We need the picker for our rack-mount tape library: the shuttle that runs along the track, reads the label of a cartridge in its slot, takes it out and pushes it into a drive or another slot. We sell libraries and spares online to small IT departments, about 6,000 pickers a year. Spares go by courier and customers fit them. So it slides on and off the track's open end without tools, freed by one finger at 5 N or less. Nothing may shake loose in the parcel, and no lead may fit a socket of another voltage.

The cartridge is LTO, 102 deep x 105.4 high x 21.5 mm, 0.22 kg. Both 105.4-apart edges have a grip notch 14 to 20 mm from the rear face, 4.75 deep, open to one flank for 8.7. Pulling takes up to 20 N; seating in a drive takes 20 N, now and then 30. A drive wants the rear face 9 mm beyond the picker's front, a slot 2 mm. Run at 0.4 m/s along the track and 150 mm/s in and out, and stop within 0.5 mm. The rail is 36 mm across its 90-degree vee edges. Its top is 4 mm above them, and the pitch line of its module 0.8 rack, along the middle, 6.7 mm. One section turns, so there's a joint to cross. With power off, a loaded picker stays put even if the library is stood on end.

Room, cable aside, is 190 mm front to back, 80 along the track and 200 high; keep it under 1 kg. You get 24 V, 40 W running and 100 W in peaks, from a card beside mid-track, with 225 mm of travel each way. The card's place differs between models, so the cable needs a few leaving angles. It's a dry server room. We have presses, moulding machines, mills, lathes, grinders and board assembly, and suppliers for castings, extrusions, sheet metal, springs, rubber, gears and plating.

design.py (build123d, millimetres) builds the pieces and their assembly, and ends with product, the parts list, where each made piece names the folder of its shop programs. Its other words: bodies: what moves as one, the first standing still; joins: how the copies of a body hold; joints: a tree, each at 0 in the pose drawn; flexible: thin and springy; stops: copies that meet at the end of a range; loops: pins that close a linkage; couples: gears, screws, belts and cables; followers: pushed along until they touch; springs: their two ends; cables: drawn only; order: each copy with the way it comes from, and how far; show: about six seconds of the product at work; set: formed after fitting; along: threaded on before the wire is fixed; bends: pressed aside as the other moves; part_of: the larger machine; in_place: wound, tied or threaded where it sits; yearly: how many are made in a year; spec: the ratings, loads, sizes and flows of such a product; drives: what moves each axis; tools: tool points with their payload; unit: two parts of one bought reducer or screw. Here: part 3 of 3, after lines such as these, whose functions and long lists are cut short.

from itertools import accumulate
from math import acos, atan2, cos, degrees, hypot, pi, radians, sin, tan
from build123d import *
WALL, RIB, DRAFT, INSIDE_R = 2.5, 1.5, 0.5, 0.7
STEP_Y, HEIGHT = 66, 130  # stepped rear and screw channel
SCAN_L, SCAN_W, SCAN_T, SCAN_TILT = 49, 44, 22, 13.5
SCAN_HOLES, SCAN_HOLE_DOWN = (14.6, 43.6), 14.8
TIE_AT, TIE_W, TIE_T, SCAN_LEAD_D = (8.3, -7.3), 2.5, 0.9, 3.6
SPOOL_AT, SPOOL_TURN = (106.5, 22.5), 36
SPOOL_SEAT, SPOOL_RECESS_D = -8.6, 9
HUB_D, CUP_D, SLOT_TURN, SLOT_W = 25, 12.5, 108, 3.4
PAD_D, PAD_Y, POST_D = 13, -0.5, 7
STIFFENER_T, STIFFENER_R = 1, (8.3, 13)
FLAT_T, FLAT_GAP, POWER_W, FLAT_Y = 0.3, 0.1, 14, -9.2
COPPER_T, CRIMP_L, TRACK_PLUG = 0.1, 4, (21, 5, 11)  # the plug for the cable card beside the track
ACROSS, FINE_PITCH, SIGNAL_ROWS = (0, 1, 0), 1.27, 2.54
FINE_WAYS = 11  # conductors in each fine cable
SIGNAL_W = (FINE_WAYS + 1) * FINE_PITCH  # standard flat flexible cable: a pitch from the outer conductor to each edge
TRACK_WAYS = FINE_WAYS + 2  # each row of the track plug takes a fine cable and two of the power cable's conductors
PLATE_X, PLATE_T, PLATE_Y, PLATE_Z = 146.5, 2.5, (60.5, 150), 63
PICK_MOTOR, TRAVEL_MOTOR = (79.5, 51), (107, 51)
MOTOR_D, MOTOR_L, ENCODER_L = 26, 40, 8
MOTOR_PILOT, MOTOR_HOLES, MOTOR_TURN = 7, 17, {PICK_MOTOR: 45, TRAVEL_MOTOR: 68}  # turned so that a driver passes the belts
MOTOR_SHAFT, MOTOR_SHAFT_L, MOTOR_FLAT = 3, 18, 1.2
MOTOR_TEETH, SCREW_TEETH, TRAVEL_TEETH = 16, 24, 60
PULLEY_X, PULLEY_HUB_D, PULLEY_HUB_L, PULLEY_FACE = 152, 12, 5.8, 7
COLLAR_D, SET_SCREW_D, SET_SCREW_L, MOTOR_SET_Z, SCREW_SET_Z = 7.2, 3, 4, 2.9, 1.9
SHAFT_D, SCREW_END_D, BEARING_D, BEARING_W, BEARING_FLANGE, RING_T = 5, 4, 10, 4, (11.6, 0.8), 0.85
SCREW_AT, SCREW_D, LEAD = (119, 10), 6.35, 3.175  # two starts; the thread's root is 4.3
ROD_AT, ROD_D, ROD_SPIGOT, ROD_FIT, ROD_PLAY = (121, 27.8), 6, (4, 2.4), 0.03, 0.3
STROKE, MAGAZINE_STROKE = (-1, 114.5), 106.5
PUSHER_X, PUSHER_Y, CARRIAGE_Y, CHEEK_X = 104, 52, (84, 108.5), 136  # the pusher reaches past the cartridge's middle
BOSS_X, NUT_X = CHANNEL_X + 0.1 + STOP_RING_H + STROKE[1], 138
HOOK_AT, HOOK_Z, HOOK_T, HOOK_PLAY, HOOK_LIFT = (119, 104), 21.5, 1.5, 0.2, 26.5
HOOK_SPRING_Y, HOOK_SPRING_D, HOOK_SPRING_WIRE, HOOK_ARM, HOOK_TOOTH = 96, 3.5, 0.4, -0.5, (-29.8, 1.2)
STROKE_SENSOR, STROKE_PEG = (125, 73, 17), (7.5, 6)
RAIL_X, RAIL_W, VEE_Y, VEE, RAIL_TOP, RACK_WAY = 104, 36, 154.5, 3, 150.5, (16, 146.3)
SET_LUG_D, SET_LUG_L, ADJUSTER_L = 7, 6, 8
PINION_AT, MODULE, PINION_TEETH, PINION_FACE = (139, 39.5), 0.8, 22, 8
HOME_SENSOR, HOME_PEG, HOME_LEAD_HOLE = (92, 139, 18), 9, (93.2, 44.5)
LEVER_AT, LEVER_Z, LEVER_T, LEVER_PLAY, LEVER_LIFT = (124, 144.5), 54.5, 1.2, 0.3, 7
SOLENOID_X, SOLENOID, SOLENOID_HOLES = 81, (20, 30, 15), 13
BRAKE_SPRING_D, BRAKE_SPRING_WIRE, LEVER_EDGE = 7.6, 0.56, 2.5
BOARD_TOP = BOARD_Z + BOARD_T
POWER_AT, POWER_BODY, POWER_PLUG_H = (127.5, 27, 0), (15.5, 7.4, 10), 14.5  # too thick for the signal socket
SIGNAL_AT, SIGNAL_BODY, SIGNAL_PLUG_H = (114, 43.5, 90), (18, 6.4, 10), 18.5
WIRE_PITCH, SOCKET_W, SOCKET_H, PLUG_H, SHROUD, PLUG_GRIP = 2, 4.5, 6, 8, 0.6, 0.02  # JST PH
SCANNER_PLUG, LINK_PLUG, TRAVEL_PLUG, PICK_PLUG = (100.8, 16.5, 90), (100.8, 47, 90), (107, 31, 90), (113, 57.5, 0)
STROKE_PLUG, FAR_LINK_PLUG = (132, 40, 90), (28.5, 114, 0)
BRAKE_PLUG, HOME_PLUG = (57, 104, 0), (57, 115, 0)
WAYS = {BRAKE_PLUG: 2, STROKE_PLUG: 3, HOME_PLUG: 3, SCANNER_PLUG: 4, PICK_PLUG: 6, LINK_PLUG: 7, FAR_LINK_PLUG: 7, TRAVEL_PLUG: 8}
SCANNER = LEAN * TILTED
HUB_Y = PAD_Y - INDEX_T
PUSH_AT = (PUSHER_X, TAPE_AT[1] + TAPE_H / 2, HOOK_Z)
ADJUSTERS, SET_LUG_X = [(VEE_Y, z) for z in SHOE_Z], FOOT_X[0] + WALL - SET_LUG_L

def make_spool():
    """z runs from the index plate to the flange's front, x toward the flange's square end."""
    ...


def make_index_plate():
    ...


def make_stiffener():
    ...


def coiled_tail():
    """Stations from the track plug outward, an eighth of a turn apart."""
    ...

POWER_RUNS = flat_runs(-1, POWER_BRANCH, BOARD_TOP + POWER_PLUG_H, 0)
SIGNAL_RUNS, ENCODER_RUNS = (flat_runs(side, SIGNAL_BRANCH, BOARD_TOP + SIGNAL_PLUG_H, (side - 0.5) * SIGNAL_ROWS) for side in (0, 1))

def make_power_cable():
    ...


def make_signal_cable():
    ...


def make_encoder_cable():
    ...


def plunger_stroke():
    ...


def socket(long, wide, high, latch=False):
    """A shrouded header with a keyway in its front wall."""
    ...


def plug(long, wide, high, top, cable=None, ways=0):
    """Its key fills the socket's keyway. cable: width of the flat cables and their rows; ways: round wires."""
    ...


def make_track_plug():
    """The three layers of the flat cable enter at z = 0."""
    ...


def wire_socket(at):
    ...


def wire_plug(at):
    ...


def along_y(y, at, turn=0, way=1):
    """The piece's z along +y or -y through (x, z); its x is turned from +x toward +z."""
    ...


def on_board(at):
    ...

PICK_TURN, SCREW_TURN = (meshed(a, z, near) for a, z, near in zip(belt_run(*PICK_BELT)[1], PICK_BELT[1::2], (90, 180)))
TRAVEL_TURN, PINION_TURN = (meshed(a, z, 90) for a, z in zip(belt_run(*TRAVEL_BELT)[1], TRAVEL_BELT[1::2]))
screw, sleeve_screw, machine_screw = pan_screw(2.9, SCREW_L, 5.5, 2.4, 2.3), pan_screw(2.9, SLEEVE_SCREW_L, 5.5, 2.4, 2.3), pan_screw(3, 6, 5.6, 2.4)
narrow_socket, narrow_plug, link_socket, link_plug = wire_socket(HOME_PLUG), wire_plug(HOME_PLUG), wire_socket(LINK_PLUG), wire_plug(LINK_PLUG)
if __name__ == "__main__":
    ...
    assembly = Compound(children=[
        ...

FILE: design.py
        on_board(POWER_AT) * plug(*POWER_BODY, POWER_PLUG_H, cable=(POWER_W, [0])),  # Power plug-1
        on_board(SIGNAL_AT) * socket(*SIGNAL_BODY, latch=True),  # Signal socket-1
        on_board(SIGNAL_AT) * plug(*SIGNAL_BODY, SIGNAL_PLUG_H, cable=(SIGNAL_W, [-SIGNAL_ROWS / 2, SIGNAL_ROWS / 2])),  # Signal plug-1
        on_board(BRAKE_PLUG) * wire_socket(BRAKE_PLUG),  # Two-way socket-1
        on_board(BRAKE_PLUG) * wire_plug(BRAKE_PLUG),  # Two-way plug-1
        *[on_board(at) * narrow_socket for at in (STROKE_PLUG, HOME_PLUG)],  # Three-way socket
        *[on_board(at) * narrow_plug for at in (STROKE_PLUG, HOME_PLUG)],  # Three-way plug
        on_board(SCANNER_PLUG) * wire_socket(SCANNER_PLUG),  # Four-way socket-1
        on_board(SCANNER_PLUG) * wire_plug(SCANNER_PLUG),  # Four-way plug-1
        on_board(PICK_PLUG) * wire_socket(PICK_PLUG),  # Six-way socket-1
        on_board(PICK_PLUG) * wire_plug(PICK_PLUG),  # Six-way plug-1
        *[on_board(at) * link_socket for at in (LINK_PLUG, FAR_LINK_PLUG)],  # Seven-way socket
        *[on_board(at) * link_plug for at in (LINK_PLUG, FAR_LINK_PLUG)],  # Seven-way plug
        on_board(TRAVEL_PLUG) * wire_socket(TRAVEL_PLUG),  # Eight-way socket-1
        on_board(TRAVEL_PLUG) * wire_plug(TRAVEL_PLUG),  # Eight-way plug-1
        along_y(PAD_Y, SPOOL_AT, way=-1) * make_index_plate(),  # Index plate-1
        along_y(HUB_Y, SPOOL_AT, SPOOL_TURN, -1) * make_spool(),  # Spool-1
        along_y(SPOOL_SEAT, SPOOL_AT, way=-1) * screw,  # Spool screw-1

        along_y(FLAT_Y, SPOOL_AT, SLOT_TURN, -1) * Rot(90, 0, 0) * Pos(0, 0, -STIFFENER_T / 2) * make_stiffener(),  # Stiffener-1
        Location() * make_power_cable(),  # Power cable-1
        Location() * make_signal_cable(),  # Signal cable-1
        Location() * make_encoder_cable(),  # Encoder cable-1
        Plane(coiled_tail()[0][0], x_dir=(1, 0, 0), z_dir=(0, -1, 0)).location * make_track_plug(),  # Track plug-1
    ])


def copies(name, *numbers):
    """copies("Screw", 4) is the first four; copies("Screw", 2, 4) runs from the second to the fourth."""
    first, last = numbers if len(numbers) == 2 else (1, numbers[0])
    return [f"{name}-{k}" for k in range(first, last + 1)]


def made(folder, material, finish):
    return {"folder": folder, "material": material, "finish": finish}


def bought(name, finish, material, grams, **more):
    return {"bought": name, "finish": finish, "material": material, "grams": grams, **more}


def tapped(d, pitch, *holes):
    return [{"male": False, "d": d, "pitch": pitch, "from": a, "to": b} for a, b in holes]


def put(names, way, travel):
    return {"put": names if isinstance(names, list) else [names], "from": way, "travel": travel}


def lead(d, finish, first, *points):
    """A cable on the frame: its two ends as (point, direction), and points between."""
    *between, last = points
    spots = [first[0], *between, last[0]]
    ways = [first[1], *(tuple((Vector(c) - Vector(b)).normalized() + (Vector(b) - Vector(a)).normalized()) for a, b, c in zip(spots, spots[1:], spots[2:])), last[1]]
    return {"d": d, "finish": finish, "through": [["frame", spot, way] for spot, way in zip(spots, ways)]}


def conductors(runs):
    """The copper inside a flat cable's film, and the contacts that carry on from its plug to the board."""
    film = [["frame", tuple(middle), tuple(along)] for middle, along, _ in (runs[0][0], *(station for run in runs for station in run[1:]))]
    contacts = [film[-1], ["frame", (*film[-1][1][:2], BOARD_TOP), DOWN]]
    return [{"d": COPPER_T, "finish": "copper", "through": way} for way in (film, contacts)]


def behind_scanner(gap, y):
    return tuple((SCANNER * Pos(SCAN_L + gap, y, TIE_AT[1])).position)


def way_of(at, k=None):
    """The top of a plug, or of its way number k."""
    return tuple((on_board(at) * Pos(0 if k is None else (k - (WAYS[at] - 1) / 2) * WIRE_PITCH, 0, PLUG_H)).position)


def cut_length(runs):
    return int(round(sum((b[0] - a[0]).length for run in runs for a, b in zip(run, run[1:])), -1))


PLUS_X, MINUS_X, PLUS_Y, MINUS_Y, UP, DOWN = (1, 0, 0), (-1, 0, 0), (0, 1, 0), (0, -1, 0), (0, 0, 1), (0, 0, -1)
outward = lambda turn: (0, cos(radians(turn)), sin(radians(turn)))
BLACK, ANODISED, TAPPING = "#1b1c1e plastic", "#5b7487 paint", {"bought": "TAPPING 2.9x9.5"}
MOTOR = "brushed DC motor 26 mm, 24 V 12 W, 28 mNm, with optical encoder 5 V 500 lines"
LEAD_SCREW = "lead screw 6.35 x 3.175 lead, two starts, PTFE-coated, with acetal flange nut"
BEARING, SCREW_BEARING = "flanged ball bearing MF105ZZ 5x10x4", "flanged ball bearing MF104ZZ 4x10x4"
MOTOR_PULLEY, SCREW_PULLEY_NAME = (f"timing pulley GT2, {teeth} teeth, bore {bore}, anodised aluminium, flanged" for teeth, bore in ((MOTOR_TEETH, MOTOR_SHAFT), (SCREW_TEETH, SCREW_END_D)))
SOLENOID_NAME = "open-frame pull solenoid 24 V, 6 mm conical plunger, 19 W to pull in (6.5 N at 4 mm), 1.7 W held (9 N)"
SWITCH = "subminiature snap switch with lever, gold contacts, 30 V 0.1 A, 0.3 N"
SCANNER_NAME = "laser barcode scanner 5 V 200 mA, serial"
ENCODER_X = PLATE_X - MOTOR_L - ENCODER_L
LINK_COLOURS = ["#7a4a9a", "#e8622c", "#6b4226", "#2f56b0", "#2f8a45", "#e0cc3a", "#e8e8e4"]
WAY_NAMES = {2: "Two-way", 3: "Three-way", 4: "Four-way", 6: "Six-way", 7: "Seven-way", 8: "Eight-way"}
MAIN_SOCKETS = [f"{kind} socket-1" for kind in ("Power", "Signal", "Three-way", "Four-way", "Six-way", "Seven-way", "Eight-way")]
SENSOR_SOCKETS = ["Two-way socket-1", "Three-way socket-2", "Seven-way socket-2"]
PLUGS = [name.replace("socket", "plug") for name in MAIN_SOCKETS + SENSOR_SOCKETS]

product = {
    "name": "Tape library cartridge picker",
    "yearly": 6000,
    "part_of": "tape library",
    "pieces": {
        "Plain half": made("plain_half", "PC", BLACK) | {"set": True},
        "Scanner half": made("scanner_half", "PC", BLACK),
        "Sleeve clip": made("sleeve_clip", "stainless steel 304", "stainless steel") | {"flexible": True},
        "Bias spring": made("bias_spring", "stainless spring steel 301", "stainless steel") | {"flexible": True},
        "Carriage": made("carriage", "acetal (POM)", "#e8e6dc plastic"),
        "Hook": made("hook", "steel C45", "blackened steel"),
        "Hook spring": made("hook_spring", "stainless steel 304", "stainless steel"),
        "Guide rod": made("guide_rod", "stainless steel 303", "stainless steel"),
        "Motor plate": made("motor_plate", "aluminium 5052-H32", "aluminium"),
        "Travel pulley": made("travel_pulley", "acetal (POM)", "#e8e6dc plastic"),
        "Pinion shaft": made("pinion_shaft", "stainless steel 303", "stainless steel"),
        "Pinion": made("pinion", "acetal (POM)", "#e8e6dc plastic"),
        "Foot": made("foot", "PBT-GF30", BLACK) | {"threads": tapped(3, 0.5, *(((SET_LUG_X, *at), (SET_LUG_X + SET_LUG_L, *at)) for at in ADJUSTERS))},
        "Rail shoe": made("rail_shoe", "acetal (POM)", "#e8e6dc plastic"),
        "Brake lever": made("brake_lever", "steel DC01", "zinc steel"),
        "Brake pad": made("brake_pad", "rubber NBR", "black rubber"),
        "Brake spring": made("brake_spring", "stainless steel 304", "stainless steel"),
        "Index plate": made("index_plate", "stainless steel 304", "stainless steel"),
        "Spool": made("spool", "PC", BLACK),
        "Stiffener": made("stiffener", "PC", "clear"),
        "Shuttle board": made("shuttle_board", "FR4", "#3f7a45 plastic"),
        "Sensor board": made("sensor_board", "FR4", "#3f7a45 plastic"),
        "Cartridge": bought("LTO tape cartridge", "#23252a plastic", "PC", 200, prop=True),
        "Motor": bought(MOTOR, "zinc steel", "steel", 115, threads=tapped(3, 0.5, *(((x, 0, 0), (x, 0, -5)) for x in (-MOTOR_HOLES / 2, MOTOR_HOLES / 2)))),
        "Encoder": bought(MOTOR, BLACK, "PC", 10),
        "Motor rotor": bought(MOTOR, "steel", "steel", 3.5),
        # The small pulleys are anodised blue-grey
        "Motor pulley": bought(MOTOR_PULLEY, ANODISED, "aluminium 6061-T6", 2.7, threads=tapped(3, 0.5, ((PULLEY_HUB_D / 2, 0, MOTOR_SET_Z), (MOTOR_SHAFT / 2, 0, MOTOR_SET_Z)))),
        "Motor flange": bought(MOTOR_PULLEY, "stainless steel", "stainless steel 304", 0.4),
        "Screw pulley": bought(SCREW_PULLEY_NAME, ANODISED, "aluminium 6061-T6", 5.3, threads=tapped(3, 0.5, ((PULLEY_HUB_D / 2, 0, SCREW_SET_Z), (SCREW_END_D / 2, 0, SCREW_SET_Z)))),
        "Screw flange": bought(SCREW_PULLEY_NAME, "stainless steel", "stainless steel 304", 1),
        "Lead screw": bought(LEAD_SCREW, "stainless steel", "stainless steel 303", 33),
        "Lead nut": bought(LEAD_SCREW, BLACK, "acetal (POM)", 1.5),
        "Bearing outer ring": bought(BEARING, "steel", "bearing steel 100Cr6", 1),
        "Bearing inner ring": bought(BEARING, "steel", "bearing steel 100Cr6", 0.4),
        "Screw bearing outer ring": bought(SCREW_BEARING, "steel", "bearing steel 100Cr6", 1.1),
        "Screw bearing inner ring": bought(SCREW_BEARING, "steel", "bearing steel 100Cr6", 0.4),
        "Shim": bought("shim ring DIN 988 4x8x0.5", "steel", "spring steel", 0.15),
        "Bush": bought("dry-running polymer flanged plain bearing 3x4.5x3", "#d8c778 plastic", "acetal (POM)", 0.1),
        "Guide bush": bought("oil-filled sintered bronze bush 6x8x6", "bronze", "sintered bronze", 0.9),
        "Pick belt": bought("toothed belt GT2 154 x 6, corded urethane", "#f0421c rubber", "rubber", 1.2),
        "Travel belt": bought("toothed belt GT2 150 x 6, corded urethane", "#f0421c rubber", "rubber", 1.2),
        "Solenoid": bought(SOLENOID_NAME, "#77703c paint", "steel", 42, threads=tapped(2, 0.4, *(((x, 0, 0), (x, 0, -4)) for x in (-SOLENOID_HOLES / 2, SOLENOID_HOLES / 2)))),
        "Plunger": bought(SOLENOID_NAME, "steel", "steel", 7),
        "Scanner": bought(SCANNER_NAME, "#17181b paint", "aluminium", 65, threads=tapped(3, 0.5, *(((u, 0, -SCAN_HOLE_DOWN), (u, 6, -SCAN_HOLE_DOWN)) for u in SCAN_HOLES))),
        "Scanner window": bought(SCANNER_NAME, "#6a1010 plastic", "acrylic", 0.3),
        "Tie anchor": bought("self-adhesive cable tie anchor 12.5 x 12.5", "#cfcfa8 plastic", "PA6", 0.3),
        "Cable tie": bought("cable tie 2.5 mm", "#cfcfa8 plastic", "PA6", 0.1, flexible=True),
        "Stroke sensor": bought("slotted optical switch 5 V 15 mA with leads", BLACK, "PC", 1.5),
        "Home sensor": bought("reflective optical switch 5 V 15 mA with leads", BLACK, "PC", 1.5),
        "Cartridge sensor": bought(SWITCH, BLACK, "PBT-GF30", 0.5),
        "Sensor lever": bought(SWITCH, "stainless steel", "stainless spring steel 301", 0.1, flexible=True),
        "Power cable": bought(f"flat flexible cable, 4 conductors of 3 A, {cut_length(POWER_RUNS)} long", "#e6e2de plastic", "PET", 6.5, flexible=True),
        "Signal cable": bought(f"flat flexible cable, {FINE_WAYS} conductors, 1.27 mm pitch, {cut_length(SIGNAL_RUNS)} long", "#dcd6cf plastic", "PET", 5, flexible=True),
        "Encoder cable": bought(f"flat flexible cable, {FINE_WAYS} conductors, 1.27 mm pitch, {cut_length(ENCODER_RUNS)} long", "#dcd6cf plastic", "PET", 5, flexible=True),
        "Power socket": bought("latching header, 4 way, 3.5 mm pitch, 7.4 mm thick, 5 A", BLACK, "PBT-GF30 V0", 1),
        "Power plug": bought("latching flat cable plug, 4 way, 7.4 mm thick, 5 A", BLACK, "PBT-GF30 V0", 1.5),
        "Signal socket": bought(f"latching header, 2 x {FINE_WAYS} way, 1.27 mm pitch", BLACK, "PBT-GF30 V0", 1.2),
        "Signal plug": bought(f"latching flat cable plug, 2 x {FINE_WAYS} way", BLACK, "PBT-GF30 V0", 2),
        "Track plug": bought(f"latching flat cable plug, 2 x {TRACK_WAYS} way, 24 V supply and signals, 5 A", "#9a9a9a plastic", "PBT-GF30 V0", 1.5),
        **{f"{name} socket": bought(f"header JST B{ways}B-PH-K, 2 A", BLACK, "PA6 V0", round(ways / 15, 2)) for ways, name in WAY_NAMES.items()},
        **{f"{name} plug": bought(f"plug JST PHR-{ways}, 2 A", BLACK, "PA6 V0", round(ways / 15, 2)) for ways, name in WAY_NAMES.items()},
        **{name: TAPPING for name in ("Plate screw", "Foot screw", "Shoe screw", "Sensor screw", "Board screw", "Spool screw")},
        "Sleeve screw": {"bought": "TAPPING 2.9x13"},
        "Rear screw": {"bought": "TAPPING 2.9x25", "finish": "blackened steel"},
        "Nut screw": {"bought": "TAPPING 2.2x9.5"},
        # The machine screws and set screws have a locking patch
        "Motor screw": {"bought": "ISO7045 M3x6"},
        "Scanner screw": {"bought": "ISO7045 M3x6"},
        "Solenoid screw": {"bought": "ISO7045 M2x5"},
        "Set screw": {"bought": "ISO4026 M3x4"},
        "Adjusting screw": {"bought": "ISO4026 M3x8"},
        "Lock washer": bought("external tooth lock washer No. 6, ASME B18.21.1", "zinc steel", "spring steel", 0.1),
        "Retaining ring": {"bought": "DIN6799 3.2"},
        "Pinion ring": {"bought": "DIN6799 4"},
        "Pivot pin": bought("coiled spring pin ISO 8751 3 x 8", "stainless steel", "stainless spring steel 301", 0.2),
        "Link pin": bought("coiled spring pin ISO 8750 1.5 x 6", "stainless steel", "stainless spring steel 301", 0.05),
    },
    "bodies": {
        "frame": ["Plain half-1"],
        "carriage": ["Carriage-1", "Lead nut-1", *copies("Nut screw", 2), *copies("Guide bush", 2), "Pivot pin-1", "Hook spring-1", "Cartridge-1"],
        "hook": ["Hook-1"],
        "lead screw": ["Lead screw-1", "Screw bearing inner ring-1", *copies("Shim", 2), "Screw pulley-1", "Screw flange-1", "Set screw-3"],
        "pick rotor": ["Motor rotor-1", "Motor pulley-1", "Motor flange-1", "Set screw-1"],
        "pinion": ["Pinion shaft-1", "Pinion-1", "Pinion ring-1", "Travel pulley-1", *copies("Bearing inner ring", 2), *copies("Retaining ring", 2)],
        "travel rotor": ["Motor rotor-2", "Motor pulley-2", "Motor flange-2", "Set screw-2"],
        "brake lever": ["Brake lever-1", "Brake pad-1"],
        "plunger": ["Plunger-1", "Link pin-1"],
    },
    "joins": [
        ["Sleeve clip-1", "Scanner half-1", "snap"],
        ["Plain half-1", "Bias spring-1", "stake"],
        *([bush, "Carriage-1", "press"] for bush in copies("Guide bush", 2)),
        ["Pivot pin-1", "Carriage-1", "press"],
        ["Pivot pin-2", "Foot-1", "press"],
        ["Link pin-1", "Plunger-1", "press"],
        ["Brake pad-1", "Brake lever-1", "glue"],
        ["Screw bearing outer ring-1", "Motor plate-1", "glue"],  # retaining compound; the flange takes the push
        *([ring, "Foot-1", "press"] for ring in copies("Bearing outer ring", 2)),
        ["Pinion-1", "Pinion shaft-1", "press"],  # a forked anvil backs the pinion from the foot's open side
        ["Travel pulley-1", "Pinion shaft-1", "press"],  # the shaft's front end stands on the anvil
        *([clip, "Pinion shaft-1", "snap"] for clip in (*copies("Retaining ring", 2), "Pinion ring-1")),
        ["Tie anchor-1", "Scanner-1", "glue"],
        ["Cable tie-1", "Tie anchor-1", "tie"],
        ["Cartridge sensor-1", "Sensor board-1", "solder"],
        *([socket, "Shuttle board-1", "solder"] for socket in MAIN_SOCKETS),
        *([socket, "Sensor board-1", "solder"] for socket in SENSOR_SOCKETS),
        *([plug, socket, "press"] for plug, socket in zip(PLUGS, MAIN_SOCKETS + SENSOR_SOCKETS)),
        ["Power cable-1", "Power plug-1", "crimp"],
        *([f"{kind} cable-1", "Signal plug-1", "crimp"] for kind in ("Signal", "Encoder")),
        *([f"{kind} cable-1", "Track plug-1", "crimp"] for kind in ("Power", "Signal", "Encoder")),
        ["Stiffener-1", "Encoder cable-1", "glue"],
    ],
    "joints": [
        {"name": "pick", "type": "slide", "on": "frame", "moves": "carriage", "at": (BOSS_X, *ROD_AT), "axis": MINUS_X, "range": STROKE},
        {"name": "hook", "type": "hinge", "on": "carriage", "moves": "hook", "at": (*HOOK_AT, HOOK_Z), "axis": DOWN, "range": (0, HOOK_LIFT + 1)},
        {"name": "lead screw", "type": "hinge", "on": "frame", "moves": "lead screw", "at": (PLATE_X, *SCREW_AT), "axis": PLUS_X},
        {"name": "pick rotor", "type": "hinge", "on": "frame", "moves": "pick rotor", "at": (PLATE_X, *PICK_MOTOR), "axis": PLUS_X},
        {"name": "travel", "type": "hinge", "on": "frame", "moves": "pinion", "at": (RAIL_X, *PINION_AT), "axis": PLUS_X},
        {"name": "travel rotor", "type": "hinge", "on": "frame", "moves": "travel rotor", "at": (PLATE_X, *TRAVEL_MOTOR), "axis": PLUS_X},
        {"name": "brake", "type": "hinge", "on": "frame", "moves": "brake lever", "at": (*LEVER_AT, LEVER_Z), "axis": UP, "range": (0, LEVER_LIFT)},
        {"name": "plunger", "type": "slide", "on": "frame", "moves": "plunger", "at": (SOLENOID_X, HEIGHT, LEVER_Z), "axis": MINUS_Y, "range": (0, round(plunger_stroke(), 1) + 0.05)},
    ],
    "stops": [
        {"joint": "pick", "at": STROKE[0], "between": ["Carriage-1", "Motor plate-1"]},
        {"joint": "pick", "at": STROKE[1], "between": ["Carriage-1", "Plain half-1"]},
        {"joint": "hook", "at": 0, "between": ["Hook-1", "Carriage-1"]},
        # The lever rests on this shoe only off the rail; on the rail its pad bears 4 degrees before
        {"joint": "brake", "at": 0, "between": ["Brake lever-1", "Rail shoe-2"]},
        {"joint": "brake", "at": LEVER_LIFT, "between": ["Plunger-1", "Solenoid-1"]},
    ],
    "loops": [{"between": ["brake lever", "plunger"], "type": "slot", "at": (SOLENOID_X, LEVER_AT[1], LEVER_Z), "axis": UP, "along": PLUS_X}],
    "couples": [
        {"follows": "lead screw", "drive": "pick", "ratio": 360 / LEAD, "between": ["Lead screw-1", "Lead nut-1"], "unit": True},
        {"follows": "pick rotor", "drive": "lead screw", "between": ["Motor pulley-1", "Screw pulley-1"], "belt": "Pick belt-1"},
        {"follows": "travel rotor", "drive": "travel", "between": ["Motor pulley-2", "Travel pulley-1"], "belt": "Travel belt-1"},
    ],
    "followers": [{"joint": "hook", "between": ["Hook-1", "Plain half-1"], "toward": -1}],
    "bends": [["Bias spring-1", "Cartridge-1"], ["Sensor lever-1", "Cartridge-1"]],
    "springs": [
        {"copy": "Hook spring-1", "from": ["carriage", (PUSHER_X + WALL, HOOK_SPRING_Y, HOOK_Z)], "to": ["hook", (HOOK_AT[0] + HOOK_ARM, HOOK_SPRING_Y, HOOK_Z)]},
        {"copy": "Brake spring-1", "from": ["frame", (SOLENOID_X, HEIGHT, LEVER_Z)], "to": ["brake lever", (SOLENOID_X, LEVER_AT[1] - LEVER_EDGE, LEVER_Z)]},
    ],
    # Pick: 28 mNm x 1.5 x 0.95 through a 3.175 lead at 58% gives 45 N, and its driver limits at 1.03 A, 41 mNm. A 20 N push at the cartridge's middle takes 32 N with the guide's friction.
    # Travel: 28 mNm x 3.75 x 0.95 gives 0.1 N m, and its driver limits at 1.7 A, 68 mNm.
    "drives": [
        {"joint": "pick", "by": ["Motor-1", "Motor rotor-1"], "rated": 45, "peak": 65, "speed": 150},
        {"joint": "travel", "by": ["Motor-2", "Motor rotor-2"], "rated": 0.1, "peak": 0.24, "speed": 2600, "brake": True},
        {"joint": "plunger", "by": ["Solenoid-1", "Plunger-1"], "rated": 6.5, "peak": 15, "speed": 100},
    ],
    "tools": [{"on": "Carriage-1", "at": PUSH_AT, "payload_kg": 0.22}],
    # Rails, from the library's supply through the power cable, two conductors each way (its controller and rear switch cut the 24 V; the shuttle has no stop button):
    #   24 V, 3.7 A at most, fused at 4 A by F1: pick motor (1.03 A, driver U1, J3), travel motor (1.7 A, driver U2, J4), brake solenoid (0.8 A, Q1, at 30% duty once it has pulled in; J6, then J3 of the sensor board)
    #   5 V, 0.45 A, from the 1 A converter U3: both encoders (J3, J4), line driver U4, scanner (J5), stroke sensor (J7), cartridge switch (sensor board), home sensor (J2 there)
    # The signal cable (even pins of J2) carries four driver inputs, the brake's, the scanner's serial pair, home, cartridge and two grounds.
    # The encoder cable (odd pins of J2) carries the four encoder channels as RS-422 pairs from U4, the stroke sensor and two grounds.
    # The seven link wires (J6 to J1 of the sensor board) carry 24 V, the solenoid's return, 5 V, two grounds, cartridge and home.
    # The leads of motors, scanner, sensors and solenoid come with those parts and end in the small plugs.
    "cables": [
        *conductors(POWER_RUNS),
        *conductors(SIGNAL_RUNS),
        *conductors(ENCODER_RUNS),
        lead(2.6, "black rubber", ((ENCODER_X, PICK_MOTOR[0] - 3, 58), MINUS_X), (93.5, 70, 59), (99, 61, 60), (108, 58, 58.5), (way_of(PICK_PLUG), DOWN)),
        lead(2.6, "black rubber", ((ENCODER_X, TRAVEL_MOTOR[0] - 9, 54), MINUS_X), (91.5, 91, 54), (92.5, 80, 54), (95.5, 67, 54.5), (100.5, 54, 60), (105.5, 38, 58.5), (way_of(TRAVEL_PLUG), DOWN)),
        lead(SCAN_LEAD_D, "black rubber", (behind_scanner(0, 36), (cos(radians(SCAN_TILT)), 0, sin(radians(SCAN_TILT)))), behind_scanner(7, 27), *(behind_scanner(3.25 + SCAN_LEAD_D / 2, TIE_AT[0] + dy) for dy in (5, 0, -3)),
             (98, 21, 57), (way_of(SCANNER_PLUG), DOWN)),
        lead(2.4, "black rubber", ((133, STROKE_SENSOR[1] - 3, 19.5), MINUS_Y), (133, 64, 19.5), (136, 55, 23.5), (143, 51, 33), (145, 50, 41), (140.5, 50, 47), (136, 48, 52.5), (133, 43.5, 54), (way_of(STROKE_PLUG), DOWN)),
        *(lead(1, f"{colour} plastic", (way_of(FAR_LINK_PLUG, k), UP), (25.5 + 1.8 * k, 112, 55 - 0.4 * k), (38 + k, 102 + 0.5 * k, 51), (82, 77 + 1.2 * k, 47), (94.6 + 1.2 * (k % 2), 67, 46 + 1.2 * (k // 2)),
               (95.5 + 0.3 * k, 53 + k, 51 + 0.5 * (k % 3)), (98.3, 43 + 2 * k, 54.5), (way_of(LINK_PLUG, k), DOWN)) for k, colour in enumerate(LINK_COLOURS)),
        *(lead(1, f"{colour} plastic", ((SOLENOID_X - 5 + 2 * k, HEIGHT - SOLENOID[1], 58), MINUS_Y), (71 + k, 96 - 1.5 * k, 59), (60 + 2 * k, 101.5 - k, 57), (way_of(BRAKE_PLUG, k), DOWN)) for k, colour in enumerate(LINK_COLOURS[:2])),
        lead(1.8, "black rubber", ((HOME_SENSOR[0], 140, HOME_SENSOR[2] + 12), UP), (92.6, 134.2, 37), (HOME_LEAD_HOLE[0], HEIGHT + 1.2, 42.5), (91.5, 123, 43.5), (82, 116, 43.5), (69, 115, 45.5), (62.5, 115, 55), (way_of(HOME_PLUG), DOWN)),
    ],
    "order": [
        {"put": ["Plain half-1"]},
        put("Bush-1", PLUS_X, 10),
        put(["Bias spring-1", "Stroke sensor-1"], UP, 20),
        put("Sensor screw-1", UP, 20),
        {"group": "picker", "steps": [
            {"put": ["Carriage-1"]},
            put("Guide bush-1", MINUS_X, 22),
            put("Guide bush-2", PLUS_X, 10),
            put("Hook spring-1", PLUS_X, 30),
            put("Hook-1", PLUS_Y, 40),
            put("Pivot pin-1", UP, 12)]},
        {"put": ["@picker"], "path": [(-16, 0, 0), (0, 0, 30)]},
        put("Scanner half-1", UP, 25),
        put([*copies("Sleeve screw", 3), "Rear screw-1"], DOWN, 40),
        put("Sleeve clip-1", MINUS_Y, 12),
        put("Guide rod-1", PLUS_X, 150),
        put(["Lead screw-1", "Lead nut-1"], PLUS_X, 150),
        put(copies("Nut screw", 2), PLUS_X, 20),
        put("Shim-1", PLUS_X, 22),
        {"group": "foot", "steps": [
            {"put": ["Foot-1"]},
            put(["Bearing outer ring-2", "Bearing inner ring-2"], MINUS_X, 15),
            put("Pinion-1", PLUS_Y, 30),
            put("Pinion shaft-1", PLUS_X, 90),
            put(["Bearing outer ring-1", "Bearing inner ring-1"], PLUS_X, 20),
            put(["Retaining ring-1", "Pinion ring-1"], PLUS_Y, 25),
            put("Home sensor-1", PLUS_Y, 25),
            put("Sensor screw-2", PLUS_Y, 25)]},
        put("@foot", PLUS_Y, 20),
        put("Foot screw-1", UP, 20),
        put(["Solenoid-1", "Plunger-1"], MINUS_Y, 18),
        put(copies("Solenoid screw", 2), PLUS_Y, 25),
        put("Brake spring-1", PLUS_Y, 25),
        {"group": "brake lever", "steps": [{"put": ["Brake lever-1"]}, put("Brake pad-1", PLUS_Y, 5)]},
        put("@brake lever", PLUS_Y, 25),
        put(["Pivot pin-2", "Link pin-1"], UP, 12),
        put(copies("Rail shoe", 4), PLUS_Y, 10),
        put(copies("Adjusting screw", 2), MINUS_X, 10),
        put(copies("Shoe screw", 4), PLUS_Y, 15),
        {"group": "plate", "steps": [
            {"put": ["Motor plate-1"]},
            put(["Screw bearing outer ring-1", "Screw bearing inner ring-1"], MINUS_X, 10),
            put(["Motor-1", "Encoder-1", "Motor rotor-1"], MINUS_X, 22),
            put(["Motor-2", "Encoder-2", "Motor rotor-2"], MINUS_X, 22),
            put(copies("Motor screw", 4), PLUS_X, 20)]},
        put("@plate", PLUS_X, 70),
        put(copies("Plate screw", 6), PLUS_X, 25),
        put(["Travel pulley-1", "Shim-2"], PLUS_X, 18),
        put("Retaining ring-2", PLUS_Y, 10),
        *(put([f"{kind} pulley-{k}", f"{kind} flange-{k}"], PLUS_X, 20) for kind, k in (("Motor", 1), ("Motor", 2), ("Screw", 1))),
        *(put(name, outward(turn), 10) for name, turn in zip(copies("Set screw", 3), (PICK_TURN, TRAVEL_TURN, SCREW_TURN))),
        # The belts are endless: with both motors slid forward each is looped over its flanges, then tensioned by sliding its motor back
        {"put": ["Travel belt-1"], "in_place": "wound"},
        {"put": ["Pick belt-1"], "in_place": "wound"},
        {"group": "shuttle board", "steps": [{"put": ["Shuttle board-1"]}, put(MAIN_SOCKETS, UP, 10)]},
        {"group": "sensor board", "steps": [{"put": ["Sensor board-1"]}, put(SENSOR_SOCKETS, UP, 10), put(["Cartridge sensor-1", "Sensor lever-1"], DOWN, 10)]},
        put("@shuttle board", UP, 30),
        put("@sensor board", UP, 30),
        put(copies("Board screw", 5), UP, 15),
        put(PLUGS, UP, 12),
        put(["Scanner-1", "Scanner window-1"], UP, 30),
        put(copies("Lock washer", 2), outward(180 + DRAFT), 10),
        put(copies("Scanner screw", 2), outward(180 + DRAFT), 12),
        put("Tie anchor-1", UP, 20),
        {"put": ["Cable tie-1"], "in_place": "tied"},
        put("Index plate-1", MINUS_Y, 10),
        # The flat cables come with their plugs and stiffener on; their fold goes into the spool's slot, and the tail is wrapped round it by hand
        *({"put": [f"{kind} cable-1"], "in_place": "wound"} for kind in ("Power", "Signal", "Encoder")),
        {"put": ["Track plug-1"], "path": [(0, -CRIMP_L - 0.5, 0), (0, 0, 8), (30, 0, 0)]},
        put("Stiffener-1", MINUS_Y, 18),
        put("Spool-1", MINUS_Y, 20),
        put("Spool screw-1", MINUS_Y, 22),
        # The cartridge is the payload and is not fitted: the hook swings over its corner and draws it in
        put("Cartridge-1", MINUS_X, 115),
    ],
    "show": [
        {"move": {"brake": LEVER_LIFT}, "seconds": 0.3},
        {"move": {"travel": 720}, "seconds": 1.2},
        {"move": {"pick": MAGAZINE_STROKE}, "seconds": 1.3},
        {"move": {"pick": STROKE[1]}, "seconds": 0.5},
        {"move": {"pick": 0}, "seconds": 1.6},
        {"move": {"travel": 0}, "seconds": 1.2},
        {"move": {"brake": 0}, "seconds": 0.3},
    ],
    "spec": {
        "grams": 850,
        "volts": 24,
        "watts": 40,
        "loads": [{"on": "Carriage-1", "newtons": 30, "way": PLUS_X, "at": PUSH_AT},
                  {"on": "Hook-1", "newtons": 20, "way": MINUS_X, "at": (HOOK_AT[0] + HOOK_TOOTH[0], HOOK_AT[1] + 3, HOOK_Z)}],
        "work": [{"drive": "pick", "by": "motor", "out": "pick", "travel": STROKE[1] - STROKE[0], "newtons": 20, "rated": 45}],
    },
}
